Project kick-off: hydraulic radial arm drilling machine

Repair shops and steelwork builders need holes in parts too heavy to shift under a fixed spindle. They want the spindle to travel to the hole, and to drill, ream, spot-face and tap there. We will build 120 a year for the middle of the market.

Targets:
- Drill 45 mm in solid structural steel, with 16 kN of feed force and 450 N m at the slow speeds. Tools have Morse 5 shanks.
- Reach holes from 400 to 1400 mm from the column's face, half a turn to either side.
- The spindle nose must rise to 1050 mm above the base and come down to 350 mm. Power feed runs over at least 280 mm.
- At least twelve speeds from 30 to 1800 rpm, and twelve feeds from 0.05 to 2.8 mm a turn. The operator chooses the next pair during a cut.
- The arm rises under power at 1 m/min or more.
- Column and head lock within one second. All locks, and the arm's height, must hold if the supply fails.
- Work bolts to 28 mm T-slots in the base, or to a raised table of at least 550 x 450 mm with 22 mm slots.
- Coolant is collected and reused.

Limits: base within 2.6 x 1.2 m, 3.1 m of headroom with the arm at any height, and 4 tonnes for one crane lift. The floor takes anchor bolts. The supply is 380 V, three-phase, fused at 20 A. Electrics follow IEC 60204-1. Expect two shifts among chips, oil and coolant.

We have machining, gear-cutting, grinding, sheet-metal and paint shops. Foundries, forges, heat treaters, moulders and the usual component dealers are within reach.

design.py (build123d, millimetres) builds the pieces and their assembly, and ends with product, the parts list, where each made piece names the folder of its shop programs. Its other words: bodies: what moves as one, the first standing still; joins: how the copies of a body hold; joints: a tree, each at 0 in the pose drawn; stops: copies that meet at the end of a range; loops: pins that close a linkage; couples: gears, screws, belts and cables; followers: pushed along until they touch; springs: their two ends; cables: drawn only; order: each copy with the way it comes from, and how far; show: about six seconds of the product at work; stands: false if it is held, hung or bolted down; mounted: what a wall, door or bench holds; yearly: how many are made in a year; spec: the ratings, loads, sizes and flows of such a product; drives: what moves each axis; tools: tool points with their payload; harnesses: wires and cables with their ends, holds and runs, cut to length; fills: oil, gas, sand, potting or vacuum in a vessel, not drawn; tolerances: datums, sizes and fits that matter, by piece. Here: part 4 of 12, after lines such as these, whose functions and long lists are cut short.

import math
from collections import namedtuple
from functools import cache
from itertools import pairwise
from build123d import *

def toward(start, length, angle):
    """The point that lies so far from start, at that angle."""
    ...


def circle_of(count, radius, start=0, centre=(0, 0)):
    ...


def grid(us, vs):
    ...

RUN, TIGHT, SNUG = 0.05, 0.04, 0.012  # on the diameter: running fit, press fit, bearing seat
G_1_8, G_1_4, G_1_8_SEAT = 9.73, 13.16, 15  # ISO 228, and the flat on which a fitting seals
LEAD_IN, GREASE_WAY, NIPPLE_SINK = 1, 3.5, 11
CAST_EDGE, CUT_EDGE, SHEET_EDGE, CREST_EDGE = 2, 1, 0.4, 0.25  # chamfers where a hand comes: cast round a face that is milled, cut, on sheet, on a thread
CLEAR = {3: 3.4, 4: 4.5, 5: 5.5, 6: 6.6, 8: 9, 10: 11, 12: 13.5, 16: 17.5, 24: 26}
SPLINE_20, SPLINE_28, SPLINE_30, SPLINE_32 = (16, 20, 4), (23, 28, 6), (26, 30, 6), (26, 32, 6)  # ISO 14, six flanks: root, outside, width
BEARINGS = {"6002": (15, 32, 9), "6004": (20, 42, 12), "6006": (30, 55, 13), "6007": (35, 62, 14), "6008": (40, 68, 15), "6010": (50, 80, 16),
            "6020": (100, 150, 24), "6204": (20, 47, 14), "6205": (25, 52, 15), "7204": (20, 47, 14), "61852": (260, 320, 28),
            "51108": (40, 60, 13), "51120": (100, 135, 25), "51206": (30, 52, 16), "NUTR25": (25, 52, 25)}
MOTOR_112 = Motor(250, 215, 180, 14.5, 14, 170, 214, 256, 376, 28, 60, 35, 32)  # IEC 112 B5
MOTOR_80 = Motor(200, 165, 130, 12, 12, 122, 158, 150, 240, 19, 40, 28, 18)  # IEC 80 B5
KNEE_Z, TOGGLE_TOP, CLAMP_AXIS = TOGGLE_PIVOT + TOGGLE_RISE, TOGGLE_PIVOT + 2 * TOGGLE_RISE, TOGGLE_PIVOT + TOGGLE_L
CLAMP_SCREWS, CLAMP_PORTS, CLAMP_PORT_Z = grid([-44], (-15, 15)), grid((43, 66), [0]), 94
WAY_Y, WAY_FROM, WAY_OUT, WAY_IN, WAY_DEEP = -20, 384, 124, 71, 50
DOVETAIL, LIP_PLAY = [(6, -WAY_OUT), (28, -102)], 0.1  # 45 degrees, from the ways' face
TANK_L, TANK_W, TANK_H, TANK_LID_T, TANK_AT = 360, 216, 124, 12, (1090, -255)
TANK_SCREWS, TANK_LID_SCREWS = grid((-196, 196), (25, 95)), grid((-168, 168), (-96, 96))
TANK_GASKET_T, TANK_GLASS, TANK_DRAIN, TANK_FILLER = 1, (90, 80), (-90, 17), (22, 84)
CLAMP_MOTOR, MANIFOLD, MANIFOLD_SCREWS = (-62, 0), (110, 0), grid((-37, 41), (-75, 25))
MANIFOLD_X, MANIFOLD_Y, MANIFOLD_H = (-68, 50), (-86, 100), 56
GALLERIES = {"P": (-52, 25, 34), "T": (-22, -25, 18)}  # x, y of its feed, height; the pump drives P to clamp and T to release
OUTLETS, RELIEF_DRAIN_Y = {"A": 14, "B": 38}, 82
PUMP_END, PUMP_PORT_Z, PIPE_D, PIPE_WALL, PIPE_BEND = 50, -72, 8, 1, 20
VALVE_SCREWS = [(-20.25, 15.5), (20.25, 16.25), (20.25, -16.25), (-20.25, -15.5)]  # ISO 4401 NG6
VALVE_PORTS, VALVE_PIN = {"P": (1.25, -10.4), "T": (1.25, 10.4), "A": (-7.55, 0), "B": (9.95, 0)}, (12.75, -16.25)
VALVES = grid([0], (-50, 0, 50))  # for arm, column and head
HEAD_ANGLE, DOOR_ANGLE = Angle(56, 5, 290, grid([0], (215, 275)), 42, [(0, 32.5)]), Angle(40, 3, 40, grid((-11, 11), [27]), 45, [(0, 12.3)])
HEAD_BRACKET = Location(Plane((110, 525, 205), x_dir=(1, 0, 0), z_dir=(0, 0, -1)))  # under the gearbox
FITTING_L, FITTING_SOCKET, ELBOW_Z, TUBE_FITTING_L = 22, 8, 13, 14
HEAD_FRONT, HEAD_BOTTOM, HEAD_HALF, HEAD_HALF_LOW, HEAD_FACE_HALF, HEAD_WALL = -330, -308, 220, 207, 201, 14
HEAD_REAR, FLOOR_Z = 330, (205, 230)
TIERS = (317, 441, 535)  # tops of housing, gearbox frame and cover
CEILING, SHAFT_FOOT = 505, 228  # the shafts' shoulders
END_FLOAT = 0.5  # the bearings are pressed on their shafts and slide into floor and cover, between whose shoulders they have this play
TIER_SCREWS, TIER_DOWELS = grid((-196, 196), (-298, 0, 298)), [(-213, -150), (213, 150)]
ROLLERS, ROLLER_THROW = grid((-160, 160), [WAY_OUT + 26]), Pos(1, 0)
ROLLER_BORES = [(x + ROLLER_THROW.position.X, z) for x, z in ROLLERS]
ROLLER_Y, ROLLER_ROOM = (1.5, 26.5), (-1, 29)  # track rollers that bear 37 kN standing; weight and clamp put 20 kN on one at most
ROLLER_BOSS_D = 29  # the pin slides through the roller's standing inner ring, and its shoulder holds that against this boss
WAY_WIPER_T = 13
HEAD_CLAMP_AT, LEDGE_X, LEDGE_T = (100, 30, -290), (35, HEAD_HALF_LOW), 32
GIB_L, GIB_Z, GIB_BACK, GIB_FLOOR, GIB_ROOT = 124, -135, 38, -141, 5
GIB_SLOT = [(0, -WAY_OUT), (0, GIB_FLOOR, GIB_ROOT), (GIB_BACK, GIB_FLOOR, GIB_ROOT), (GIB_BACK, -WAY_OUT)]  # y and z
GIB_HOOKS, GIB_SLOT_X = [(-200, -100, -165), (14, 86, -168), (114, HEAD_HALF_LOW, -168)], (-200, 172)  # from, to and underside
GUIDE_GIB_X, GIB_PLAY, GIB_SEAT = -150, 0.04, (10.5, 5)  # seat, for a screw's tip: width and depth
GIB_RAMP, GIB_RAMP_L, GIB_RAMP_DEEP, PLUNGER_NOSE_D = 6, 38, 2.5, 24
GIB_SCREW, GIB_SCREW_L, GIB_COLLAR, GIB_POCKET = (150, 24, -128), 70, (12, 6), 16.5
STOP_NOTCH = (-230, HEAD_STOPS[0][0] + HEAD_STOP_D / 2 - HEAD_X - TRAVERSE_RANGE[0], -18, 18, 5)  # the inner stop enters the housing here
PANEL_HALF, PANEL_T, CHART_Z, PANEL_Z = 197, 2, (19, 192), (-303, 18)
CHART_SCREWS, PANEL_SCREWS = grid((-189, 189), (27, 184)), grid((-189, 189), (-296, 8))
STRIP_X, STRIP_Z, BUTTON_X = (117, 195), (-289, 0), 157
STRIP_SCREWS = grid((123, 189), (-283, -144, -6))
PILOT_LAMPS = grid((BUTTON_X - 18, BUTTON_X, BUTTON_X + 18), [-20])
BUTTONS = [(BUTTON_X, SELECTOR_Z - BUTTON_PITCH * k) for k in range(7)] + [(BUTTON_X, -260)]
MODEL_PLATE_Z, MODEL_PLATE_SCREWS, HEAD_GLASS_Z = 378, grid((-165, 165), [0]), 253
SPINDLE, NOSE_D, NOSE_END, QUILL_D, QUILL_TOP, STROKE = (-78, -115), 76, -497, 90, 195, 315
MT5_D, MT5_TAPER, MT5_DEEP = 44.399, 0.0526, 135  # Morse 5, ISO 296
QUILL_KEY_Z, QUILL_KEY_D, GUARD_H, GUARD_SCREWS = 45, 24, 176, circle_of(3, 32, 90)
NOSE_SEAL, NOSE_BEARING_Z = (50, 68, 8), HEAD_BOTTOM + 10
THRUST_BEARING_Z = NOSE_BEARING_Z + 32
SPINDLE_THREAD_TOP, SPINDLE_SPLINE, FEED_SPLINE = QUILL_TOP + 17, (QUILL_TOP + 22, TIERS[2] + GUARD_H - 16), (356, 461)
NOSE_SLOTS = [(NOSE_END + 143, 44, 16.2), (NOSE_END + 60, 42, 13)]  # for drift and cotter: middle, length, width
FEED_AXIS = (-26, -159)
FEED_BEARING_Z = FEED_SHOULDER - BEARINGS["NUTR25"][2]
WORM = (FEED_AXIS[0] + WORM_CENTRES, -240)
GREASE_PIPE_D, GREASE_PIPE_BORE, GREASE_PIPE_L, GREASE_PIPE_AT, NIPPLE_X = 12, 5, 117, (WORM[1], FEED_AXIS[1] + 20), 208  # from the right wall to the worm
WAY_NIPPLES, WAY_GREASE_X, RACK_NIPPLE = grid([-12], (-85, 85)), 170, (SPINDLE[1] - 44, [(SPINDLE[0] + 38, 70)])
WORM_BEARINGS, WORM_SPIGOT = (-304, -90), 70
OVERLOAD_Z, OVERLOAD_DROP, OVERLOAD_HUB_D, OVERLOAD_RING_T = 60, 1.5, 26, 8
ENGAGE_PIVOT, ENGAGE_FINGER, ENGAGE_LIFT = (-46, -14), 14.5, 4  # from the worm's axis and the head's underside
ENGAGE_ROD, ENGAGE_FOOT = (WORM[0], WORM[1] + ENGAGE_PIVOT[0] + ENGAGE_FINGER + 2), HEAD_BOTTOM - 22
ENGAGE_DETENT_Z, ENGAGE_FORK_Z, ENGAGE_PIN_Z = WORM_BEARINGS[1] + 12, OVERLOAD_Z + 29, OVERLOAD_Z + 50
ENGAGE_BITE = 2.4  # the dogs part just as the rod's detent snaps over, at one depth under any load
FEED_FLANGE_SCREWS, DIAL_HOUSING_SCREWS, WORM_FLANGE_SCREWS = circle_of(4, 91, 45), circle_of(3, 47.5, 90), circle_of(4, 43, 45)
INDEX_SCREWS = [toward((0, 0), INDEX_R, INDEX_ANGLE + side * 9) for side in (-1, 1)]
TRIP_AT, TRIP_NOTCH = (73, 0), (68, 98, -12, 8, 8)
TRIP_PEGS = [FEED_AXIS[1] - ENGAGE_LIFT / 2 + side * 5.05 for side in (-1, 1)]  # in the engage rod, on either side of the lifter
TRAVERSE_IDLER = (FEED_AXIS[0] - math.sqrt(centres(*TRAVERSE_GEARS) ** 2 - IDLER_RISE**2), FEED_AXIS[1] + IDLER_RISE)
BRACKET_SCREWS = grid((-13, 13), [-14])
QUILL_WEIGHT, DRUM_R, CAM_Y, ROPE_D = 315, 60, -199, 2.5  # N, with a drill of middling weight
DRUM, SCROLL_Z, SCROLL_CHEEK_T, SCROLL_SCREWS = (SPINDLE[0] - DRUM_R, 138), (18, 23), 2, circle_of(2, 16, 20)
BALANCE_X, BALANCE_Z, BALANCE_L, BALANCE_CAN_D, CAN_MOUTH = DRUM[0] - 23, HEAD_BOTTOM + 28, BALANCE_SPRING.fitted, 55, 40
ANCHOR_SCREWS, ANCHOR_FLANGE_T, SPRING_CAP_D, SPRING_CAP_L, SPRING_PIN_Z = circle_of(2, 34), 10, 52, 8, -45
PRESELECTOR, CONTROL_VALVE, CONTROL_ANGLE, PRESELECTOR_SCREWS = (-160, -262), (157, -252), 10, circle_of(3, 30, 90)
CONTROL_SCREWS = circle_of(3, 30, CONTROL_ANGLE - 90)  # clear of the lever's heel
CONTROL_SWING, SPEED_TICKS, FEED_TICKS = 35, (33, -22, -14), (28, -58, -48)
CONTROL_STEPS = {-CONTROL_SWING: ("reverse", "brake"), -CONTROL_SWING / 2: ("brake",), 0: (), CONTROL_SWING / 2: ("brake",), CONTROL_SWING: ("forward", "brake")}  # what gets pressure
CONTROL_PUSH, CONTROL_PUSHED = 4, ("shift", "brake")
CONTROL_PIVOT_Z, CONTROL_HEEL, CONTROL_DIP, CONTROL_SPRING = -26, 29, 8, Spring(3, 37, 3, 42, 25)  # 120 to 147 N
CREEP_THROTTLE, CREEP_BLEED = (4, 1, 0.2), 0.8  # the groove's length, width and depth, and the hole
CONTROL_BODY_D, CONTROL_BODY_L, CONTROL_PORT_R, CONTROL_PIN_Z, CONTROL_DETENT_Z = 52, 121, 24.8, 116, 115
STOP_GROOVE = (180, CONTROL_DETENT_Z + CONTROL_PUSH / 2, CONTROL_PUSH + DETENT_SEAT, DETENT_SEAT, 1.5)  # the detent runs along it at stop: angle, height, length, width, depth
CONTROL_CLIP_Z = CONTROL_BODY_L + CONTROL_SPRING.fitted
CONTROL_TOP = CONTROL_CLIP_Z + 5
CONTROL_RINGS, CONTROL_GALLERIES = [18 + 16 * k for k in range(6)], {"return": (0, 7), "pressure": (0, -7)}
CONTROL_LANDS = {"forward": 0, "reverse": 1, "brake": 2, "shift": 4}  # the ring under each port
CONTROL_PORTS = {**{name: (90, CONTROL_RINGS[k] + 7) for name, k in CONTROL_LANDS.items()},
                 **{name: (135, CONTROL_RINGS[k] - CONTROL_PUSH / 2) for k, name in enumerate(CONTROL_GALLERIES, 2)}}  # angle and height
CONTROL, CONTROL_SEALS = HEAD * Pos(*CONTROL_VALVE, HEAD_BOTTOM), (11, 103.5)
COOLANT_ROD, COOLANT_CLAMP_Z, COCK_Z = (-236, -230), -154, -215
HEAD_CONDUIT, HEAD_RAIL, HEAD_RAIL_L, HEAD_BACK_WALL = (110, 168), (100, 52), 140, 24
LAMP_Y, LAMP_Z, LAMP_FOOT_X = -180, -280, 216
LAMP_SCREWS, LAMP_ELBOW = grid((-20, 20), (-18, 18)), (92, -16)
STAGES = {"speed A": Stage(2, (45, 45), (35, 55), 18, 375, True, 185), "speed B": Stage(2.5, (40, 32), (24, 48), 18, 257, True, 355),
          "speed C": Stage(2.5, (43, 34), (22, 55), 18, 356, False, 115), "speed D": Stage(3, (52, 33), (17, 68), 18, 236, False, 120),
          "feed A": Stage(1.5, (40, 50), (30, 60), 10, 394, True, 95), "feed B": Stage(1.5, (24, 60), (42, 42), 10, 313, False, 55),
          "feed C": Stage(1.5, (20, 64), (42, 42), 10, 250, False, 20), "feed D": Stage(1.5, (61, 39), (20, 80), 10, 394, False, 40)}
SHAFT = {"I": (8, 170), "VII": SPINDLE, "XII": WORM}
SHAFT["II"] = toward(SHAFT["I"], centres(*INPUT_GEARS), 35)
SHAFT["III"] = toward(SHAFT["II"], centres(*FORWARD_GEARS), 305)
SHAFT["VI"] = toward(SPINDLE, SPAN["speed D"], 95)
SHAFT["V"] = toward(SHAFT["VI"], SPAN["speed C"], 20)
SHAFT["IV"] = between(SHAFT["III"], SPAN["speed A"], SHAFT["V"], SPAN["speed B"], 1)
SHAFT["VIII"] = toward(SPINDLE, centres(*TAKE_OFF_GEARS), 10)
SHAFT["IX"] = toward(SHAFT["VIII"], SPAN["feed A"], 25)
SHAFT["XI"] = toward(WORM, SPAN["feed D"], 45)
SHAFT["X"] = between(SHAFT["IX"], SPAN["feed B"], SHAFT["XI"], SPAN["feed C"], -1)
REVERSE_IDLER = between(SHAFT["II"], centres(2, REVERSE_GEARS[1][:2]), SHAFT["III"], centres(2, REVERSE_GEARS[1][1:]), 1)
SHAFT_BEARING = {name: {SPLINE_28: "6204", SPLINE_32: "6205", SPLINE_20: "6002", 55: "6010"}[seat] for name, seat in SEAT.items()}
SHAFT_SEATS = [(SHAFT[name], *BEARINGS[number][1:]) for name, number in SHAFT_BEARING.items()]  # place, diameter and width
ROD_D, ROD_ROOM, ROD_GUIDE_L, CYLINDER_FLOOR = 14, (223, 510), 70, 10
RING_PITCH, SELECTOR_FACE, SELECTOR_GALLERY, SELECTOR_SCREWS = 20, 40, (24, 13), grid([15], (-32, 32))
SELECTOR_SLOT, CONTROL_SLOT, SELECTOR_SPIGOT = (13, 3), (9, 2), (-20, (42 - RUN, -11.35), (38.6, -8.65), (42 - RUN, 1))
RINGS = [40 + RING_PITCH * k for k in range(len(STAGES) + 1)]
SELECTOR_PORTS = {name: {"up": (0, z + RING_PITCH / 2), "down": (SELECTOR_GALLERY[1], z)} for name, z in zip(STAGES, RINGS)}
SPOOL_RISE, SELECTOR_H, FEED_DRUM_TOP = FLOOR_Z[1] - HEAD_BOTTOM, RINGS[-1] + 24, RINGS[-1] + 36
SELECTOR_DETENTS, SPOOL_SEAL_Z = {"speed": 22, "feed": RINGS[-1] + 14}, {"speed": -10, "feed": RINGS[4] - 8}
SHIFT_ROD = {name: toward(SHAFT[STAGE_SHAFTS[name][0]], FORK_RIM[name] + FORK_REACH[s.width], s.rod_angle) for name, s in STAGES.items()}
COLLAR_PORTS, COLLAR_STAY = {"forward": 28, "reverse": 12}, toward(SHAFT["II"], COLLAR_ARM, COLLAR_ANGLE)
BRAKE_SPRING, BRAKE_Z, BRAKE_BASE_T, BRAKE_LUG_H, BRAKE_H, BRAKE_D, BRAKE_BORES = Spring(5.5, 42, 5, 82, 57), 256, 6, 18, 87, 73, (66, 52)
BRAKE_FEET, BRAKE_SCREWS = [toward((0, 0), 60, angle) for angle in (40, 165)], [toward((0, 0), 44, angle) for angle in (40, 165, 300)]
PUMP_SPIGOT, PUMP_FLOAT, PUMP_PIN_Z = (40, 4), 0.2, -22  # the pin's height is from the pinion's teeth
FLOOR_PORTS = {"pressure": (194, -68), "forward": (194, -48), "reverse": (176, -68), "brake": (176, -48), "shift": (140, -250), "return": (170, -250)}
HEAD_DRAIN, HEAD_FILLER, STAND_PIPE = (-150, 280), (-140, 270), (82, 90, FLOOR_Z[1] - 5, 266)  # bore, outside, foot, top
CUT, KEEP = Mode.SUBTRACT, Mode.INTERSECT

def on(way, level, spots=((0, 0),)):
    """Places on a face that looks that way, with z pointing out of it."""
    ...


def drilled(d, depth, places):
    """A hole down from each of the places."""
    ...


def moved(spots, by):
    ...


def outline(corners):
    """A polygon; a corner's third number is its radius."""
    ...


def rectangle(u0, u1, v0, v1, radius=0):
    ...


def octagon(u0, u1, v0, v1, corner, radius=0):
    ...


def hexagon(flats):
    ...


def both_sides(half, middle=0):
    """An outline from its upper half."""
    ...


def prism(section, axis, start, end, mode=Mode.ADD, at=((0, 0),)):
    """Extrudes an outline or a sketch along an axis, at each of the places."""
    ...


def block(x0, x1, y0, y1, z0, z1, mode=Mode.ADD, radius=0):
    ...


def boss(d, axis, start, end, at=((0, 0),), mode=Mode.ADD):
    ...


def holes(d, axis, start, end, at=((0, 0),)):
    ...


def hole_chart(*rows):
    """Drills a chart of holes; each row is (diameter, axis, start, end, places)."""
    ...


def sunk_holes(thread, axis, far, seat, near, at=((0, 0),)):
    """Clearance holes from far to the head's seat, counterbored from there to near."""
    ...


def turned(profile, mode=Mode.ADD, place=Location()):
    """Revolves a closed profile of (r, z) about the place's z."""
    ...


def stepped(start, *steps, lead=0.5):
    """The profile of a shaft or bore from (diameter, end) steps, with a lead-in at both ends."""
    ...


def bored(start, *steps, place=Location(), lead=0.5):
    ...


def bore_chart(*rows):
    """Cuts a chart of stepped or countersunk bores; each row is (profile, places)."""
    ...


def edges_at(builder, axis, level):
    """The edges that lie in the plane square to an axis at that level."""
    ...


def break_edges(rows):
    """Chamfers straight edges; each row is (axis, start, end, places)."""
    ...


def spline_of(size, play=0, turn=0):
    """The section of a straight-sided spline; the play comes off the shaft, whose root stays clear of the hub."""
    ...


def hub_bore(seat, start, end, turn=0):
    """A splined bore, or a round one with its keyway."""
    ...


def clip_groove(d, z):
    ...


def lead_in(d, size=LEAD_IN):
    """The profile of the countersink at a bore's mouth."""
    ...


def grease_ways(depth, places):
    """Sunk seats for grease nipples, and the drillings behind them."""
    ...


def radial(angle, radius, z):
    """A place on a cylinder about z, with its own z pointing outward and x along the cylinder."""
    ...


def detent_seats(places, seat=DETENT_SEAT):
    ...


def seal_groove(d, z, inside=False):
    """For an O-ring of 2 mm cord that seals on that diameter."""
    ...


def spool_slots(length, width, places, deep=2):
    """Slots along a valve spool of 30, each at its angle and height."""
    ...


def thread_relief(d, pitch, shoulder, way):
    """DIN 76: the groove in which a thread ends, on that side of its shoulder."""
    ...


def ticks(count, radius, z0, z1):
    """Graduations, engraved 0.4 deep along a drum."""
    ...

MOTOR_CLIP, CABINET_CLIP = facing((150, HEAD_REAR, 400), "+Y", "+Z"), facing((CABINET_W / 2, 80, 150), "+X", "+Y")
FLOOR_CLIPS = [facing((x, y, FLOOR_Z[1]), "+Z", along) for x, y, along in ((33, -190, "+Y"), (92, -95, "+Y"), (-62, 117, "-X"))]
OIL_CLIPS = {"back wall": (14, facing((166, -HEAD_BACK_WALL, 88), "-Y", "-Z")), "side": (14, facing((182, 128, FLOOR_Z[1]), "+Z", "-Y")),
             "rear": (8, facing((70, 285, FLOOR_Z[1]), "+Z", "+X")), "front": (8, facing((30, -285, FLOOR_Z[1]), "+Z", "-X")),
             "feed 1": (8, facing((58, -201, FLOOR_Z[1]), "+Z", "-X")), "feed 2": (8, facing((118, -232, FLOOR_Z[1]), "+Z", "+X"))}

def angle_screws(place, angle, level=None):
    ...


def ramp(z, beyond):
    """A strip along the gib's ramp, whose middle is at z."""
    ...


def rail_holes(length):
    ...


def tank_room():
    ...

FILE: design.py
def make_tank_gasket():
    with BuildPart() as gasket:
        block(-TANK_L / 2, TANK_L / 2, 1 - TANK_W / 2, TANK_W / 2, -TANK_GASKET_T, 0, radius=12)
        prism(tank_room(), "Z", -TANK_GASKET_T, 0, CUT)
        holes(CLEAR[8], "Z", -TANK_GASKET_T, 0, TANK_LID_SCREWS)
    return gasket.part


def make_tank_lid():
    with BuildPart() as lid:
        block(-TANK_L / 2, TANK_L / 2, 1 - TANK_W / 2, TANK_W / 2, 0, TANK_LID_T, radius=12)
        bored(0, (40, TANK_LID_T - 4), (MOTOR_80.spigot + 2 * RUN, TANK_LID_T), place=Pos(*CLAMP_MOTOR), lead=0)
        holes(10, "Z", 0, TANK_LID_T, circle_of(4, MOTOR_80.circle / 2, 45, CLAMP_MOTOR))
        holes(8, "Z", 0, TANK_LID_T, circle_of(2, 76, 0, CLAMP_MOTOR) + moved(MANIFOLD_SCREWS, MANIFOLD))
        holes(17, "Z", 0, TANK_LID_T, moved([(x, y) for x, y, _ in GALLERIES.values()], MANIFOLD))
        holes(9, "Z", 0, TANK_LID_T, moved([(x, RELIEF_DRAIN_Y) for x, _, _ in GALLERIES.values()], MANIFOLD))
        holes(G_1_4, "Z", 0, TANK_LID_T, [TANK_FILLER])
        holes(CLEAR[8], "Z", 0, TANK_LID_T, TANK_LID_SCREWS)
    return lid.part


def make_clamp_pump(part):
    """A gear pump with a hollow shaft, hung under the lid."""
    with BuildPart() as pump:
        if part == "case":
            block(-88, 88, -24, 24, -10, 0, radius=20)
            boss(60, "Z", -45, 0)
            block(-36, PUMP_END, -40, 40, -92, -45, radius=6)
            boss(50, "Z", -106, -92, [(14, 0)])  # suction strainer
            for _, y, _ in GALLERIES.values():
                bored(-24, (6, -9), (G_1_8, 0), place=on("+X", PUMP_END, [(y, PUMP_PORT_Z)])[0], lead=0)
            bored(-75, (44, -55), (32, 0), lead=0)
            holes(CLEAR[8], "Z", -10, 0, circle_of(2, 76))
        else:
            turned(stepped(RUN - 75, (44 - RUN, -55 - RUN), (32 - RUN, 6)))
            hub_bore(MOTOR_80.shaft, -32, 6)
    return pump.part


def pump_pipe_path(port):
    """From the pump's union to the manifold's, as x and z from the lid's top."""
    x, z, seat = MANIFOLD[0] + GALLERIES[port][0], PUMP_PORT_Z - TANK_LID_T, FITTING_L - FITTING_SOCKET
    return [(CLAMP_MOTOR[0] + PUMP_END + seat, z), (x, z), (x, -seat)]


def tube_along(corners, d, wall, radius):
    with BuildLine(Plane.XZ) as path:
        FilletPolyline(*corners, radius=radius)
    line = Wire(path.edges())
    with BuildSketch(Plane(line @ 0, z_dir=line % 0)) as ring:
        Circle(d / 2)
        Circle(d / 2 - wall, mode=CUT)
    sweep(ring.sketch.faces(), line)


def make_pump_pipe(port):
    with BuildPart() as pipe:
        tube_along(pump_pipe_path(port), PIPE_D, PIPE_WALL, PIPE_BEND)
    return pipe.part


def make_manifold():
    """Two galleries feed three valves; each ends in a relief valve that spills through the lid."""
    with BuildPart() as manifold:
        block(*MANIFOLD_X, *MANIFOLD_Y, 0, MANIFOLD_H)
        sunk_holes(8, "Z", 0, 40, MANIFOLD_H, MANIFOLD_SCREWS)
        for valve in VALVES:
            holes(5, "Z", MANIFOLD_H - 12, MANIFOLD_H, moved(VALVE_SCREWS, valve))
        holes(4, "Z", MANIFOLD_H - 5, MANIFOLD_H, moved(VALVES, VALVE_PIN))
        for port, (u, v) in VALVE_PORTS.items():
            way, face, z = ("+X", MANIFOLD_X[1], OUTLETS[port]) if port in OUTLETS else ("-X", MANIFOLD_X[0], GALLERIES[port][2])
            holes(6, "Z", z - 4, MANIFOLD_H, moved(VALVES, (u, v)))
            for place in on(way, face, [(y + v, z) for _, y in VALVES]):
                bored(-abs(face - u), (5.5, -10), (G_1_8, 0), place=place, lead=0)
        for x, y, z in GALLERIES.values():
            bored(-166, (8, -30), (14, -22), (20, 0), place=on("+Y", MANIFOLD_Y[1], [(x, z)])[0], lead=0)
            bored(-z, (6, -10), (G_1_8, 0), place=on("-Z", 0, [(x, y)])[0], lead=0)
            holes(6, "Z", 0, z, [(x, RELIEF_DRAIN_Y)])
    return manifold.part


@cache
def make_solenoid_valve():
    with BuildPart() as valve:
        block(-34, 34, -23, 23, 0, 42, radius=3)
        boss(40, "X", 34, 92, [(0, 23)])
        block(48, 78, -14, 14, 40, 72, radius=3)  # coil plug, form A
        boss(14, "Z", 72, 84, [(63, 0)])
        holes(CLEAR[5], "Z", 0, 42, VALVE_SCREWS)
        holes(6, "Z", 0, 10, VALVE_PORTS.values())
    return valve.part


@cache
def make_relief_valve():
    with BuildPart() as valve:
        turned(stepped(-28, (14 - RUN, -13), (20, 28), (10, 42)))
        prism(hexagon(27), "Z", 0, 12)
    return valve.part


# ================================================================ head castings
def head_plan(inset=0, rear=HEAD_REAR):
    return octagon(inset - HEAD_HALF, HEAD_HALF - inset, HEAD_FRONT + inset, rear - inset, HEAD_HALF - HEAD_FACE_HALF, 6)


def head_taper(inset, z0, z1):
    half = lambda z: HEAD_HALF_LOW + (HEAD_HALF - HEAD_HALF_LOW) * (z - HEAD_BOTTOM) / (FLOOR_Z[0] - HEAD_BOTTOM) - inset
    return [(-half(z0), z0, 6), (half(z0), z0, 6), (half(z1), z1), (-half(z1), z1)]


def gear_room(z0, z1):
    with BuildSketch() as room:
        add(outline(head_plan(HEAD_WALL)))
        with Locations([(x + math.copysign(8, x), y) for x, y in TIER_SCREWS]):
            SlotOverall(46, 30, mode=CUT)
    prism(room.sketch, "Z", z0, z1, CUT)


def head_windows():
    return [rectangle(-183, 183, 33, 178, 10), rectangle(BUTTON_X - 26, BUTTON_X + 26, -277, -12, 6)]


def head_casting():
    bottom, inner_front, back = HEAD_BOTTOM + 18, HEAD_FRONT + 18, -RUN
    with BuildPart() as housing:
        prism(head_plan(rear=100), "Z", HEAD_BOTTOM, FLOOR_Z[0])
        prism(head_taper(0, HEAD_BOTTOM, FLOOR_Z[0]), "Y", HEAD_FRONT, back, KEEP)
        prism(head_plan(), "Z", FLOOR_Z[0], TIERS[0])
        prism(head_taper(HEAD_WALL, bottom, FLOOR_Z[0]), "Y", inner_front, -24, CUT)
        gear_room(FLOOR_Z[1], TIERS[0])
        # the saddle hooks over the upper way, a lip and the hooks of two gibs lie under the dovetail, a ledge carries the clamp
        prism([(-1, WAY_OUT + RUN), (WAY_DEEP + RUN, WAY_OUT + RUN), (WAY_DEEP + RUN, 95), (82, 95), (82, FLOOR_Z[0]), (-1, FLOOR_Z[0])], "X", -HEAD_HALF_LOW, HEAD_HALF_LOW)
        for start, end, underside in GIB_HOOKS:
            block(start, end, -1, 58, underside, -WAY_OUT - 1)
        prism([(-1, -WAY_OUT - LIP_PLAY), *moved(DOVETAIL, (0, -LIP_PLAY)), (40, DOVETAIL[1][1] - LIP_PLAY), (40, -140), (-1, -140)], "X", GIB_SLOT_X[1] + 3, GIB_HOOKS[-1][1])
        block(*LEDGE_X, -HEAD_BACK_WALL, 58, HEAD_CLAMP_AT[2] - LEDGE_T, HEAD_CLAMP_AT[2])
        # quill guide, bosses and shelves inside
        boss(124, "Z", bottom, 110, [SPINDLE])
        block(SPINDLE[0] - 40, SPINDLE[0] - 24, SPINDLE[1], -20, bottom, 110)
        block(-208, SPINDLE[0] - 34, -175, -150, 80, DRUM[1] + 20)
        boss(76, "Y", -72, -20, [FEED_AXIS])
        block(WORM[0] - 36, 204, WORM[1] - 46, WORM[1] + 34, WORM_BEARINGS[1] - 2, WORM_BEARINGS[1] + 24, radius=8)
        block(-205, -180, -44, -20, -30, 30)
        boss(20, "Z", FLOOR_Z[1], BRAKE_Z, moved(BRAKE_FEET, SHAFT["III"]))
        # pads for the coolant pipe and the lamp
        boss(36, "X", -216, -200, [(COOLANT_ROD[1], COOLANT_CLAMP_Z)])
        prism(rectangle(LAMP_Y - 32, LAMP_Y + 32, LAMP_Z - 27, LAMP_Z + 45, 6), "X", 200, LAMP_FOOT_X)
        holes(QUILL_D - 10, "Z", HEAD_BOTTOM, 110, [SPINDLE])
        with BuildSketch(Plane.XZ.offset(-SPINDLE[1])):
            with Locations((SPINDLE[0], QUILL_KEY_Z - STROKE / 2)):
                SlotCenterToCenter(STROKE, QUILL_KEY_D, rotation=90)
        extrude(amount=64, mode=CUT)
        holes(154, "Y", HEAD_FRONT, inner_front, [FEED_AXIS])
        prism(rectangle(*TRIP_NOTCH), "Y", HEAD_FRONT, inner_front, CUT, [FEED_AXIS])
        for window in head_windows():
            prism(window, "Y", HEAD_FRONT, inner_front, CUT)
        prism(rectangle(-29, 29, *ROLLER_ROOM, 4), "Z", WAY_OUT, WAY_OUT + 56, CUT, [(x, 0) for x, _ in ROLLERS])
        boss(ROLLER_BOSS_D, "Y", ROLLER_ROOM[0], ROLLER_Y[0], ROLLER_BORES)
    return housing.part


def head_edges():
    """The cut edges of the underside."""
    return [("X", -HEAD_HALF, HEAD_HALF, [(HEAD_FRONT, HEAD_BOTTOM)]), ("X", -HEAD_HALF, LEDGE_X[0], [(-RUN, HEAD_BOTTOM)])]


def make_head_housing():
    bottom, inner_front = HEAD_BOTTOM + 18, HEAD_FRONT + 18
    with BuildPart() as housing:
        add(head_casting())
        prism(rectangle(*STOP_NOTCH), "Y", -30, 0, CUT)
        # quill and feed works
        bored(HEAD_BOTTOM, (QUILL_D, FLOOR_Z[0]), (72, SHAFT_FOOT - 16), (80 + SNUG, STAND_PIPE[2]), (STAND_PIPE[1], FLOOR_Z[1]), place=Pos(*SPINDLE), lead=0)
        bored(0, (16, 36), (46, FEED_BEARING_Z), (52 - SNUG, 72), (53, 190), place=Pos(FEED_AXIS[0], 0, FEED_AXIS[1]) * Rot(90, 0, 0), lead=0)
        bored(WORM_BEARINGS[1] - 2, (47 - SNUG, WORM_BEARINGS[1] + 14), (41.4, WORM_BEARINGS[1] + 24), place=Pos(*WORM), lead=0)
        hole_chart(
            (164, "Y", HEAD_FRONT, inner_front, [FEED_AXIS]),
            (6, "Y", HEAD_FRONT, inner_front, moved(FEED_FLANGE_SCREWS, FEED_AXIS)),
            (WORM_SPIGOT, "Z", HEAD_BOTTOM, bottom, [WORM]),
            (8, "Z", WORM_BEARINGS[1] - 2, WORM_BEARINGS[1] + 24, [ENGAGE_ROD]),
            (8, "Y", WORM[1] - 46, ENGAGE_ROD[1] + 3.5, [(WORM[0], ENGAGE_DETENT_Z)]),
            (14, "Y", HEAD_FRONT, inner_front, [(WORM[0], ENGAGE_DETENT_Z)]),
            (8, "Z", HEAD_BOTTOM, bottom, moved(WORM_FLANGE_SCREWS, WORM)),
            (50, "Z", HEAD_BOTTOM, bottom + 8, [PRESELECTOR]),
            (CONTROL_BODY_D, "Z", HEAD_BOTTOM, bottom + 8, [CONTROL_VALVE]),
            (4, "Z", HEAD_BOTTOM, HEAD_BOTTOM + 12, moved(PRESELECTOR_SCREWS, PRESELECTOR) + moved(CONTROL_SCREWS, CONTROL_VALVE)),
            (12, "Y", -175, -150, [DRUM]),
            (BALANCE_CAN_D + 1, "Z", HEAD_BOTTOM, bottom, [(BALANCE_X, CAM_Y)]),
            (6, "Z", HEAD_BOTTOM, HEAD_BOTTOM + 14, moved(ANCHOR_SCREWS, (BALANCE_X, CAM_Y))),
            (8, "Z", HEAD_BOTTOM, HEAD_BOTTOM + 20, moved(BRACKET_SCREWS, (TRAVERSE_IDLER[0], 0))),
        )
        # grease for the worm, the quill's guide and rack, and both ways
        holes(GREASE_PIPE_D + RUN, "X", NIPPLE_X - 20, HEAD_HALF, [GREASE_PIPE_AT])
        grease_ways(28, on("-Y", *RACK_NIPPLE))
        grease_ways(NIPPLE_X - WAY_GREASE_X + 3, on("+X", NIPPLE_X, WAY_NIPPLES))
        holes(GREASE_WAY, "Y", WAY_NIPPLES[0][0], 0, [(WAY_GREASE_X, z) for _, z in WAY_NIPPLES])
        # rollers, wipers, gibs and clamp
        prism(GIB_SLOT, "X", *GIB_SLOT_X, CUT)
        holes(10, "Z", GIB_HOOKS[0][2], GIB_Z, [(GUIDE_GIB_X, HEAD_CLAMP_AT[1])])
        holes(10, "X", GIB_SLOT_X[1], HEAD_HALF_LOW, [GIB_SCREW[1:]])
        for side in (-1, 1):
            holes(10, "X", side * ROLLERS[1][0], side * HEAD_HALF_LOW, [(66, ROLLERS[1][1])])
            holes(5, "X", side * (HEAD_HALF_LOW - 11), side * HEAD_HALF_LOW, grid((12, 40), [WAY_OUT + 10]))
        hole_chart(
            (30, "Y", ROLLER_ROOM[1], 82, ROLLER_BORES),
            (20, "Y", -19, ROLLER_Y[0], ROLLER_BORES),
            (10, "Z", HEAD_CLAMP_AT[2] - LEDGE_T, HEAD_CLAMP_AT[2], moved(CLAMP_SCREWS, HEAD_CLAMP_AT)),
            (5, "X", LAMP_FOOT_X - 13, LAMP_FOOT_X, moved(LAMP_SCREWS, (LAMP_Y, LAMP_Z))),
            (12, "X", -216, -200, [(COOLANT_ROD[1], COOLANT_CLAMP_Z)]),
        )
        # ways for wires and hoses
        bored(-82 - HEAD_BACK_WALL, (28, -18), (32, 0), place=on("+Y", 82, [HEAD_CONDUIT])[0], lead=0)
        drilled(6, 14, angle_screws(HEAD_BRACKET, HEAD_ANGLE, 0))
        hole_chart(
            (14, "Y", -HEAD_BACK_WALL, 0, [(HEAD_CLAMP_AT[0] + x, HEAD_CLAMP_AT[2] + z) for x, z in [*moved(CLAMP_PORTS, (0, CLAMP_PORT_Z + ELBOW_Z)), (-59, CLAMP_AXIS)]]),
            (5, "Y", -HEAD_BACK_WALL, 13 - HEAD_BACK_WALL, moved(rail_holes(HEAD_RAIL_L), HEAD_RAIL)),
            (14, "X", 185, LAMP_FOOT_X, [(LAMP_Y, LAMP_Z + 6)]),
        )
        # front
        hole_chart(
            (4, "Y", HEAD_FRONT, HEAD_FRONT + 10, CHART_SCREWS + PANEL_SCREWS + moved(INDEX_SCREWS, FEED_AXIS)),
            (3, "Y", HEAD_FRONT, HEAD_FRONT + 9, STRIP_SCREWS),
            (33, "Y", HEAD_FRONT, HEAD_FRONT + HEAD_WALL, [(0, HEAD_GLASS_Z)]),
        )
        # the gearbox's floor
        bore_chart(*((stepped(SHAFT_FOOT - width - 1, (outside - 6, SHAFT_FOOT - width), (outside + SNUG, FLOOR_Z[1]), lead=0), [Pos(*at)]) for at, outside, width in SHAFT_SEATS if at != SPINDLE))
        bore_chart(*((lead_in(outside + SNUG), on("+Z", STAND_PIPE[2] if at == SPINDLE else FLOOR_Z[1], [at])) for at, outside, _ in SHAFT_SEATS))
        drilled(5, 13, FLOOR_CLIPS + [place for _, place in OIL_CLIPS.values()])
        hole_chart(
            (26, "Z", *FLOOR_Z, [WORM]),
            (24, "Z", ROD_ROOM[0] - CYLINDER_FLOOR, FLOOR_Z[1], SHIFT_ROD.values()),
            (12, "Z", FLOOR_Z[1] - 21, FLOOR_Z[1], [REVERSE_IDLER]),
            (42, "Z", *FLOOR_Z, [PRESELECTOR]),
            (6, "Z", FLOOR_Z[1] - 14, FLOOR_Z[1], moved(SELECTOR_SCREWS, PRESELECTOR)),
            (G_1_8, "Z", *FLOOR_Z, FLOOR_PORTS.values()),
            (G_1_4, "Z", *FLOOR_Z, [HEAD_DRAIN]),
            (8, "Z", BRAKE_Z - 18, BRAKE_Z, moved(BRAKE_FEET, SHAFT["III"])),
            (8, "Z", FLOOR_Z[1] - 17, FLOOR_Z[1], [COLLAR_STAY]),
            (6, "Z", FLOOR_Z[1] - 14, FLOOR_Z[1], circle_of(2, 43, 90, SHAFT["I"])),
            (PUMP_SPIGOT[0], "Z", FLOOR_Z[1] - PUMP_SPIGOT[1] - 1, FLOOR_Z[1], [SHAFT["I"]]),
            (12, "Z", TIERS[0] - 28, TIERS[0], TIER_SCREWS),
            (8 - SNUG, "Z", TIERS[0] - 14, TIERS[0], TIER_DOWELS),
        )
        break_edges(head_edges())
    return housing.part


def gearbox_frame_casting():
    with BuildPart() as frame:
        prism(head_plan(), "Z", TIERS[0], TIERS[1])
        chamfer(frame.edges().group_by(Axis.Z)[0] + frame.edges().group_by(Axis.Z)[-1], 1.5)
        gear_room(TIERS[0], TIERS[1])
    return frame.part


def make_gearbox_frame():
    with BuildPart() as frame:
        add(gearbox_frame_casting())
        holes(CLEAR[12], "Z", TIERS[0], TIERS[1], TIER_SCREWS)
        holes(8 + SNUG, "Z", TIERS[0], TIERS[0] + 15, TIER_DOWELS)
        holes(8 - SNUG, "Z", TIERS[1] - 14, TIERS[1], TIER_DOWELS)
        holes(4, "Y", HEAD_FRONT, HEAD_FRONT + 10.5, moved(MODEL_PLATE_SCREWS, (0, MODEL_PLATE_Z)))
        drilled(5, 11, [MOTOR_CLIP])
    return frame.part


def gearbox_cover_casting():
    roof = TIERS[2] - 16
    with BuildPart() as cover:
        prism(head_plan(), "Z", TIERS[1], TIERS[2])
        fillet(cover.edges().group_by(Axis.Z)[-1], 5)
        gear_room(TIERS[1], roof)
        with BuildSketch(Plane.XY.offset(CEILING - 2)):  # bosses
            for name, number in SHAFT_BEARING.items():
                with Locations(SHAFT[name]):
                    Circle(BEARINGS[number][1] / 2 + 12)
            with Locations(*SHIFT_ROD.values(), *circle_of(4, MOTOR_112.circle / 2, 45, SHAFT["I"])):
                Circle(21)
        extrude(amount=roof - CEILING + 2)
    return cover.part


def make_gearbox_cover():
    with BuildPart() as cover:
        add(gearbox_cover_casting())
        bore_chart(*((stepped(CEILING - 2, (outside + SNUG, CEILING + width + END_FLOAT), (outside - 6, CEILING + width + 1.5), lead=0), [Pos(*at)]) for at, outside, width in SHAFT_SEATS))
        bore_chart(*((lead_in(outside + SNUG), on("-Z", CEILING - 2, [at])) for at, outside, _ in SHAFT_SEATS), (lead_in(24), on("-Z", CEILING - 2, SHIFT_ROD.values())))
        bored(CEILING - 2, (76, TIERS[2] - 4.5), (MOTOR_112.spigot, TIERS[2]), place=Pos(*SHAFT["I"]), lead=0)
        sunk_holes(12, "Z", TIERS[1], TIERS[2] - 20, TIERS[2], TIER_SCREWS)
        sunk_holes(5, "Z", ROD_ROOM[1] + CYLINDER_FLOOR, TIERS[2] - 11, TIERS[2], SHIFT_ROD.values())  # these screws draw the rod guides up into their seats
        hole_chart(
            (24, "Z", CEILING - 2, ROD_ROOM[1] + CYLINDER_FLOOR, SHIFT_ROD.values()),
            (38, "Z", CEILING, TIERS[2], [SPINDLE]),
            (5, "Z", TIERS[2] - 13, TIERS[2], moved(GUARD_SCREWS, SPINDLE)),
            (12, "Z", TIERS[2] - 27, TIERS[2], circle_of(4, MOTOR_112.circle / 2, 45, SHAFT["I"])),
            (8 + SNUG, "Z", TIERS[1], TIERS[1] + 15, TIER_DOWELS),
            (G_1_4, "Z", CEILING, TIERS[2], [HEAD_FILLER]),
        )
    return cover.part

def make_spindle_guard():
    with BuildPart() as guard:
        turned(stepped(0, (78, 6), (50, 62), (48, GUARD_H), lead=1.5))
        holes(40, "Z", 0, GUARD_H - 5)
        holes(CLEAR[5], "Z", 0, 6, GUARD_SCREWS)
    return guard.part


@cache
def make_roller_pin():  # its ends lie 1 off the roller's seat, to set the head's height
    with BuildPart() as pin:
        turned(stepped(ROLLER_Y[0] + 0.5, (25 - SNUG, ROLLER_Y[1] + 1)))  # g6
        turned(stepped(-18, (20 - RUN, ROLLER_Y[0] + 2)), place=ROLLER_THROW)
        turned([(0, ROLLER_Y[1]), (15 - RUN / 2, ROLLER_Y[1]), (15 - RUN / 2, 89.5), (14.5, 90), (0, 90)], place=ROLLER_THROW)
        block(-20, 20, -2, 2, 85, 90, CUT)
    return pin.part


@cache
def make_gib():
    """A wedge between the dovetail and the housing's hooks. The clamp pushes one up, which draws the saddle down and against both ways;
    a screw sets the other to a running fit."""
    (foot_y, foot_z), (crest_y, crest_z) = moved(DOVETAIL, (-HEAD_CLAMP_AT[1], -GIB_Z))
    back = GIB_BACK - HEAD_CLAMP_AT[1]
    with BuildPart() as gib:
        prism([(foot_y, 0), (back - 2, 0), (back, 2), (back, crest_z - 2), (crest_y - 2, crest_z - 2), (foot_y, foot_z)], "X", -GIB_L / 2, GIB_L / 2)
        prism(ramp(GIB_RAMP_DEEP, -6), "Y", foot_y, back, CUT)
        holes(GIB_SEAT[0], "Z", 0, GIB_SEAT[1])
        for pocket in gib_pockets():
            prism(pocket, "Z", 0, GIB_POCKET, CUT)
    return gib.part


def gib_pockets():
    """For the setting screw's collar and its neck."""
    x, y = GIB_SCREW[0] + GIB_COLLAR[1] / 2 - HEAD_CLAMP_AT[0], GIB_SCREW[1] - HEAD_CLAMP_AT[1]
    with BuildSketch(mode=Mode.PRIVATE) as collar:
        with Locations((x, y)):
            SlotCenterToCenter(*GIB_COLLAR, rotation=90)
    with BuildSketch(mode=Mode.PRIVATE) as neck:
        with Locations((x + 10, y)):
            SlotCenterToCenter(16, 8)
    return [collar.sketch, neck.sketch]


def make_gib_screw():  # M10; its collar lies in the gib and lets it rise and fall
    with BuildPart() as screw:
        turned(stepped(RUN, (GIB_COLLAR[0], GIB_COLLAR[1] - RUN), (7.5, 13), (10, GIB_SCREW_L)))
        block(-6, 6, -1, 1, GIB_SCREW_L - 2, GIB_SCREW_L, CUT)
    return screw.part


@cache
def make_way_wiper():
    with BuildPart() as wiper:
        block(-WAY_WIPER_T / 2, WAY_WIPER_T / 2, 2, WAY_DEEP, 0.1, 18)
        holes(CLEAR[5], "X", -WAY_WIPER_T, WAY_WIPER_T, grid((12, 40), [10]))
    return wiper.part


# ================================================================ panels and controls
def make_model_plate():
    with BuildPart() as plate:
        prism(both_sides([(-178, 31), (-117, 41), (117, 41), (178, 31)]), "Z", 0, PANEL_T)
        chamfer(edges_at(plate, "Z", PANEL_T), SHEET_EDGE)
        holes(CLEAR[4], "Z", 0, PANEL_T, MODEL_PLATE_SCREWS)
    return plate.part


def make_chart_panel():
    with BuildPart() as panel:
        block(-PANEL_HALF, PANEL_HALF, *CHART_Z, 0, PANEL_T, radius=2)
        chamfer(edges_at(panel, "Z", PANEL_T), SHEET_EDGE)
        holes(CLEAR[4], "Z", 0, PANEL_T, CHART_SCREWS)
    return panel.part


def make_front_panel():
    with BuildPart() as panel:
        block(-PANEL_HALF, PANEL_HALF, *PANEL_Z, 0, PANEL_T, radius=2)
        chamfer(edges_at(panel, "Z", PANEL_T), SHEET_EDGE)
        holes(202, "Z", 0, PANEL_T, [FEED_AXIS])
        block(BUTTON_X - 26, BUTTON_X + 26, -277, -12, 0, PANEL_T, CUT, 6)
        holes(CLEAR[4], "Z", 0, PANEL_T, PANEL_SCREWS + moved(INDEX_SCREWS, FEED_AXIS))
        holes(CLEAR[3], "Z", 0, PANEL_T, STRIP_SCREWS)
    return panel.part


def make_button_panel():
    with BuildPart() as panel:
        block(*STRIP_X, *STRIP_Z, 0, PANEL_T, radius=2)
        chamfer(edges_at(panel, "Z", PANEL_T), SHEET_EDGE)
        holes(22.5, "Z", 0, PANEL_T, BUTTONS)  # IEC 60947-5-1
        holes(8.2, "Z", 0, PANEL_T, PILOT_LAMPS)
        holes(CLEAR[3], "Z", 0, PANEL_T, STRIP_SCREWS)
    return panel.part


@cache
def make_button_body():
    with BuildPart() as body:
        turned([(0, -42), (11, -42), (11, 0), (14.5, 0), (14.5, 7), (13, 10), (11, 10), (11, 2), (5, 2), (5, -20), (0, -20)])
    return body.part


@cache
def make_button_cap(kind):
    with BuildPart() as cap:
        turned(stepped(-16, (10 - RUN, 6), (22 - RUN, 12)))
        if kind == "mushroom":
            turned([(0, 11), (9, 11), (9, 18), (20, 18), (20, 27, 4), (0, 30)])
        if kind == "selector":
            block(-3.5, 3.5, -10.5, 10.5, 11, 26, radius=2)
    return cap.part


@cache
def make_pilot_lamp():
    with BuildPart() as lamp:
        turned([(0, -28), (4, -28), (4, 0), (5.5, 0), (5.5, 3), (4, 3), (4, 8, 3), (0, 8)])
    return lamp.part


def valve_body(flange_h, flange_screws, d=50, length=100):
    """z = 0 is the head's underside."""
    turned(stepped(-flange_h, (70, 0), (d - RUN, length)))
    bored(-flange_h, (30, length))
    sunk_holes(4, "Z", 0, -3, -flange_h, flange_screws)


def make_preselector_body():
    with BuildPart() as body:
        valve_body(14, PRESELECTOR_SCREWS)
    return body.part


def control_port(name):
    angle, z = CONTROL_PORTS[name]
    return radial(angle, CONTROL_PORT_R, z)


def control_window():
    """The control lever's stop pin swings in it."""
    apex = toward((0, 0), -2.5 / math.sin(math.radians(CONTROL_SWING)), CONTROL_ANGLE)
    return [apex, *(toward(apex, 45, CONTROL_ANGLE + side * CONTROL_SWING) for side in (-1, 0, 1))]


def control_gate():
    """The notch in the window's floor that takes the stop pin as the lever is pressed down."""
    return [toward(toward((0, 0), r, CONTROL_ANGLE), side * 2.6, CONTROL_ANGLE + 90) for r, side in ((10, -1), (35, -1), (35, 1), (10, 1))]


def make_control_valve_body():
    with BuildPart() as body:
        valve_body(8, CONTROL_SCREWS, CONTROL_BODY_D, CONTROL_BODY_L)
        prism(control_window(), "Z", CONTROL_PIN_Z - 2.7, CONTROL_BODY_L, CUT)
        prism(control_gate(), "Z", CONTROL_PIN_Z - 2.5 - CONTROL_PUSH, CONTROL_BODY_L, CUT)
        for name in CONTROL_PORTS:
            bored(-12, (5 if name in CONTROL_GALLERIES else 4, -8), (G_1_8, 0), (G_1_8_SEAT, 2), place=control_port(name), lead=0)
        drilled(8, 13, [radial(CONTROL_ANGLE + 180, CONTROL_BODY_D / 2, CONTROL_DETENT_Z)])
    return body.part


def selector_slots(kind, floor):
    """The slots of the speed or the feed stages."""
    names = [name for name in STAGES if name.startswith(kind)]
    pairs = [(STAGES[name].upper, STAGES[name].lower) for name in names]
    steps = sorted(range(16), key=lambda step: math.prod(pair[step >> k & 1][0] / pair[step >> k & 1][1] for k, pair in enumerate(pairs)))
    drawn = steps.index(sum(STAGES[name].raised << k for k, name in enumerate(names)))
    levels = [floor + SELECTOR_PORTS[name]["up"][1] for name in names]
    return [(22.5 * (drawn - n), level + (4 if (step >> k & 1) != k % 2 else -4)) for n, step in enumerate(steps) for k, level in enumerate(levels)]


def selector_cuts(kind, floor):
    for z in RINGS[:5] if kind == "speed" else RINGS[4:]:
        turned(rectangle(12.5, 16, floor + z - 3, floor + z + 3), CUT)
    spool_slots(*SELECTOR_SLOT, selector_slots(kind, floor))
    detent_seats([radial(22.5 * k, 15, floor + SELECTOR_DETENTS[kind]) for k in range(16)])


def make_speed_spool():  # it reaches up into the preselector's block, and the feed spool turns inside it
    top = SPOOL_RISE + RINGS[4]
    with BuildPart() as spool:
        turned(stepped(-38, (30 - 2 * SNUG, top)))
        bored(-38, (16, top))
        clip_groove(30, 100.1)
        seal_groove(30, SPOOL_RISE + SPOOL_SEAL_Z["speed"])
        selector_cuts("speed", SPOOL_RISE)
    return spool.part


def make_feed_spool():
    with BuildPart() as spool:
        turned(stepped(-55, (16 - RUN, SPOOL_RISE + FEED_DRUM_TOP + 5)))
        clip_groove(16, SPOOL_RISE + FEED_DRUM_TOP)
        seal_groove(16, SPOOL_RISE + SPOOL_SEAL_Z["feed"])
    return spool.part


def make_feed_drum():  # the feed spool's head
    with BuildPart() as drum:
        turned(stepped(RINGS[4] + 0.1, (30 - 2 * SNUG, FEED_DRUM_TOP)))
        bored(RINGS[4] + 0.1, (16, FEED_DRUM_TOP))
        selector_cuts("feed", 0)
        holes(5, "X", 0, 15, [(0, FEED_DRUM_TOP - 6)])
    return drum.part


def make_preselector_block():
    """Shift oil enters the gallery from above."""
    with BuildPart() as body:
        block(-22, SELECTOR_FACE, -24, 24, 0, SELECTOR_H)
        block(-10, SELECTOR_FACE, -40, 40, 0, 10)
        turned(stepped(*SELECTOR_SPIGOT))
        bored(-20, (30, SELECTOR_H))
        bored(RINGS[0] - 3, (6, SELECTOR_H - 10), (G_1_8, SELECTOR_H), place=Pos(*SELECTOR_GALLERY), lead=0)
        ups, downs = ([ports[way] for ports in SELECTOR_PORTS.values()] for way in ("up", "down"))
        holes(2.5, "X", 0, SELECTOR_FACE, ups + downs[1::2])
        holes(2.5, "X", SELECTOR_GALLERY[0], SELECTOR_FACE, downs[::2])
        holes(5, "X", SELECTOR_FACE - 7, SELECTOR_FACE, ups + downs)
        holes(5, "Y", 0, 24, grid([0], RINGS[::2]))
        holes(8, "Y", 0, 24, grid([0], SELECTOR_DETENTS.values()))
        holes(CLEAR[6], "Z", 0, 10, SELECTOR_SCREWS)
    return body.part


def make_speed_dial():
    with BuildPart() as dial:
        turned(stepped(-38, (58, -32), (66, -14.1)))
        bored(-38, (30, -14.1))
        ticks(16, *SPEED_TICKS)
        holes(5, "X", -33, 0, [(0, -27)])
    return dial.part


def make_feed_dial():
    with BuildPart() as dial:
        turned([(0, -64), (28, -64, 3), (28, -49), (17, -47), (17, -38.1), (0, -38.1)])
        holes(16, "Z", -55, -38)
        ticks(16, *FEED_TICKS)
        holes(5, "X", -17, 0, [(0, -42.5)])
    return dial.part


def control_slots():
    """Angle and height of each slot: those of the swing, then those that the ports meet with the lever down."""
    ports = {name: (CONTROL_PORTS[name][0] - CONTROL_ANGLE, CONTROL_PORTS[name][1]) for name in CONTROL_LANDS}
    swung = [(angle - step, z + (4 if (name in fed) != CONTROL_LANDS[name] % 2 else -3.5)) for step, fed in CONTROL_STEPS.items() for name, (angle, z) in ports.items()]
    return swung + [(ports[name][0], ports[name][1] + 3.5 + CONTROL_PUSH) for name in CONTROL_PUSHED]


def creep_groove(above=2.7):
    """Angle and height on the spool of a place so far above the forward port, with the lever down."""
    angle, z = CONTROL_PORTS["forward"]
    return angle - CONTROL_ANGLE, z + CONTROL_PUSH + above


def control_lever_slot():
    with BuildSketch(mode=Mode.PRIVATE) as slot:
        with Locations((0, CONTROL_PIVOT_Z)):
            SlotOverall(19, 12.2, rotation=90)
    return slot.sketch


def make_control_spool():
    top, (bleed_angle, bleed_z) = CONTROL_TOP, creep_groove(-1)
    with BuildPart() as spool:
        turned(stepped(-42, (44, -8), (30 - 2 * SNUG, top), lead=1))
        prism(control_lever_slot(), "Y", -22, 22, CUT)
        holes(6 - SNUG, "X", -22, 22, [(0, CONTROL_PIVOT_Z)])
        clip_groove(30, CONTROL_CLIP_Z)
        holes(5 - SNUG, "X", -4, 15, [(0, CONTROL_PIN_Z)])
        # rings, slots and the two galleries that join like rings
        for z in CONTROL_SEALS:
            seal_groove(30, z)
        for z in CONTROL_RINGS:
            turned(rectangle(12.5, 16, z - 2, z + 2), CUT)
        spool_slots(*CONTROL_SLOT, control_slots())
        for k, at in enumerate(CONTROL_GALLERIES.values()):
            bored(CONTROL_RINGS[k] - 3, (5, top - 13.5), (6, top), place=Pos(*at), lead=0)
            holes(3.5, "Y", at[1], 2 * at[1], grid([0], CONTROL_RINGS[k::2]))
        spool_slots(*CREEP_THROTTLE[:2], [creep_groove()], CREEP_THROTTLE[2])
        drilled(CREEP_BLEED, 8, [radial(bleed_angle, 15, bleed_z)])
        detent_seats([radial(180 - step, 15, CONTROL_DETENT_Z) for step in CONTROL_STEPS if step])
        spool_slots(*STOP_GROOVE[2:4], [STOP_GROOVE[:2]], STOP_GROOVE[4])
    return spool.part


def make_control_lever():
    with BuildPart() as lever:
        turned(stepped(-CONTROL_HEEL - 6, (12, 116.8), (8, 128)))
        thread_relief(8, 1.25, 116.8, 1)
        holes(6 + RUN, "X", -6, 6)
        holes(5 - SNUG, "Y", -6, 6, [(0, -CONTROL_HEEL)])
    return lever.part


def make_engage_lever():
    """Pressed down, it parts the worm from the feed gears, for fine feed by hand; z = 0 is its pivot."""
    with BuildPart() as lever:
        turned(stepped(-ENGAGE_FINGER, (6.4, -9.5), (10, 64.3), (6, 72)))
        with Locations((0, 0, -ENGAGE_FINGER)):
            Sphere(3.95)
        holes(10, "Z", -ENGAGE_FINGER - 4, -ENGAGE_FINGER - 1)
        thread_relief(6, 1, 64.3, 1)
        holes(4.1, "X", -5, 5)
    return lever.part


def make_engage_rod():
    with BuildPart() as rod:
        turned(stepped(ENGAGE_FOOT, (8 - RUN, ENGAGE_FORK_Z + 6)))
        prism(rectangle(-4, 4, -4, 4), "Y", -4, 0, CUT, [(0, HEAD_BOTTOM + ENGAGE_PIVOT[1])])
        holes(4 - SNUG, "Y", -4, 4, grid([0], TRIP_PEGS))
        holes(4 - SNUG, "X", -4, 4, [(0, ENGAGE_FORK_Z)])
        detent_seats([radial(-90, 4, ENGAGE_DETENT_Z - lift) for lift in (0, ENGAGE_LIFT)])
    return rod.part


def make_engage_fork():
    """Its origin is on the rod."""
    reach = WORM[1] - ENGAGE_ROD[1]
    with BuildPart() as fork:
        prism([(-11, -9, 3), (11, -9, 3), (11, 6, 3), (20, 16, 3), (20, reach + 4, 2), (-20, reach + 4, 2), (-20, 16, 3), (-11, 6, 3)], "Z", -5, 5)
        prism(rectangle(-12.5, 12.5, reach - 12.5, reach + 20, 12), "Z", -5, 5, CUT)
        holes(8, "Z", -5, 5)
        holes(4, "X", -11, 11)
    return fork.part


def make_engage_sleeve():
    """It slides on shaft XII, which drives it by a cross pin."""
    with BuildPart() as sleeve:
        turned(stepped(OVERLOAD_Z + 16 - ENGAGE_BITE, (40, ENGAGE_FORK_Z - 5.1), (24, ENGAGE_FORK_Z + 5.1), (40, ENGAGE_FORK_Z + 9), (30, ENGAGE_PIN_Z + 7)))
        bored(OVERLOAD_Z + 16 - ENGAGE_BITE, (24, OVERLOAD_Z + 19), (15, ENGAGE_PIN_Z + 7))
        dogs(OVERLOAD_Z + 12, OVERLOAD_Z + 16.5, 0)
        with BuildSketch(Plane.XZ):
            with Locations((0, ENGAGE_PIN_Z - ENGAGE_LIFT / 2)):
                SlotOverall(5 + ENGAGE_LIFT, 5.1, rotation=90)
        extrude(amount=15, both=True, mode=CUT)
    return sleeve.part


# ================================================================ spindle and quill
def make_spindle():
    nose_top = HEAD_BOTTOM - 3
    with BuildPart() as spindle:
        turned(stepped(NOSE_END, (NOSE_D, nose_top), (NOSE_SEAL[0], NOSE_BEARING_Z - 1.5), (48, NOSE_BEARING_Z), (40 + SNUG, THRUST_BEARING_Z + 19), (37, QUILL_TOP - 16),
                       (35 + SNUG, QUILL_TOP - 2), (35, SPINDLE_THREAD_TOP), (25.5, SPINDLE_SPLINE[0] + 1), lead=1))
        thread_relief(35, 1.5, QUILL_TOP - 3, 1)
        prism(spline_of(SPLINE_32, RUN), "Z", *SPINDLE_SPLINE)
        turned([(0, NOSE_END), (MT5_D / 2, NOSE_END), ((MT5_D - MT5_TAPER * MT5_DEEP) / 2, NOSE_END + MT5_DEEP), (0, NOSE_END + MT5_DEEP)], CUT)
        with BuildSketch(Plane.XZ):
            for z, length, width in NOSE_SLOTS:
                with Locations((0, z)):
                    SlotOverall(length, width, rotation=90)
        extrude(amount=NOSE_D, both=True, mode=CUT)
    return spindle.part
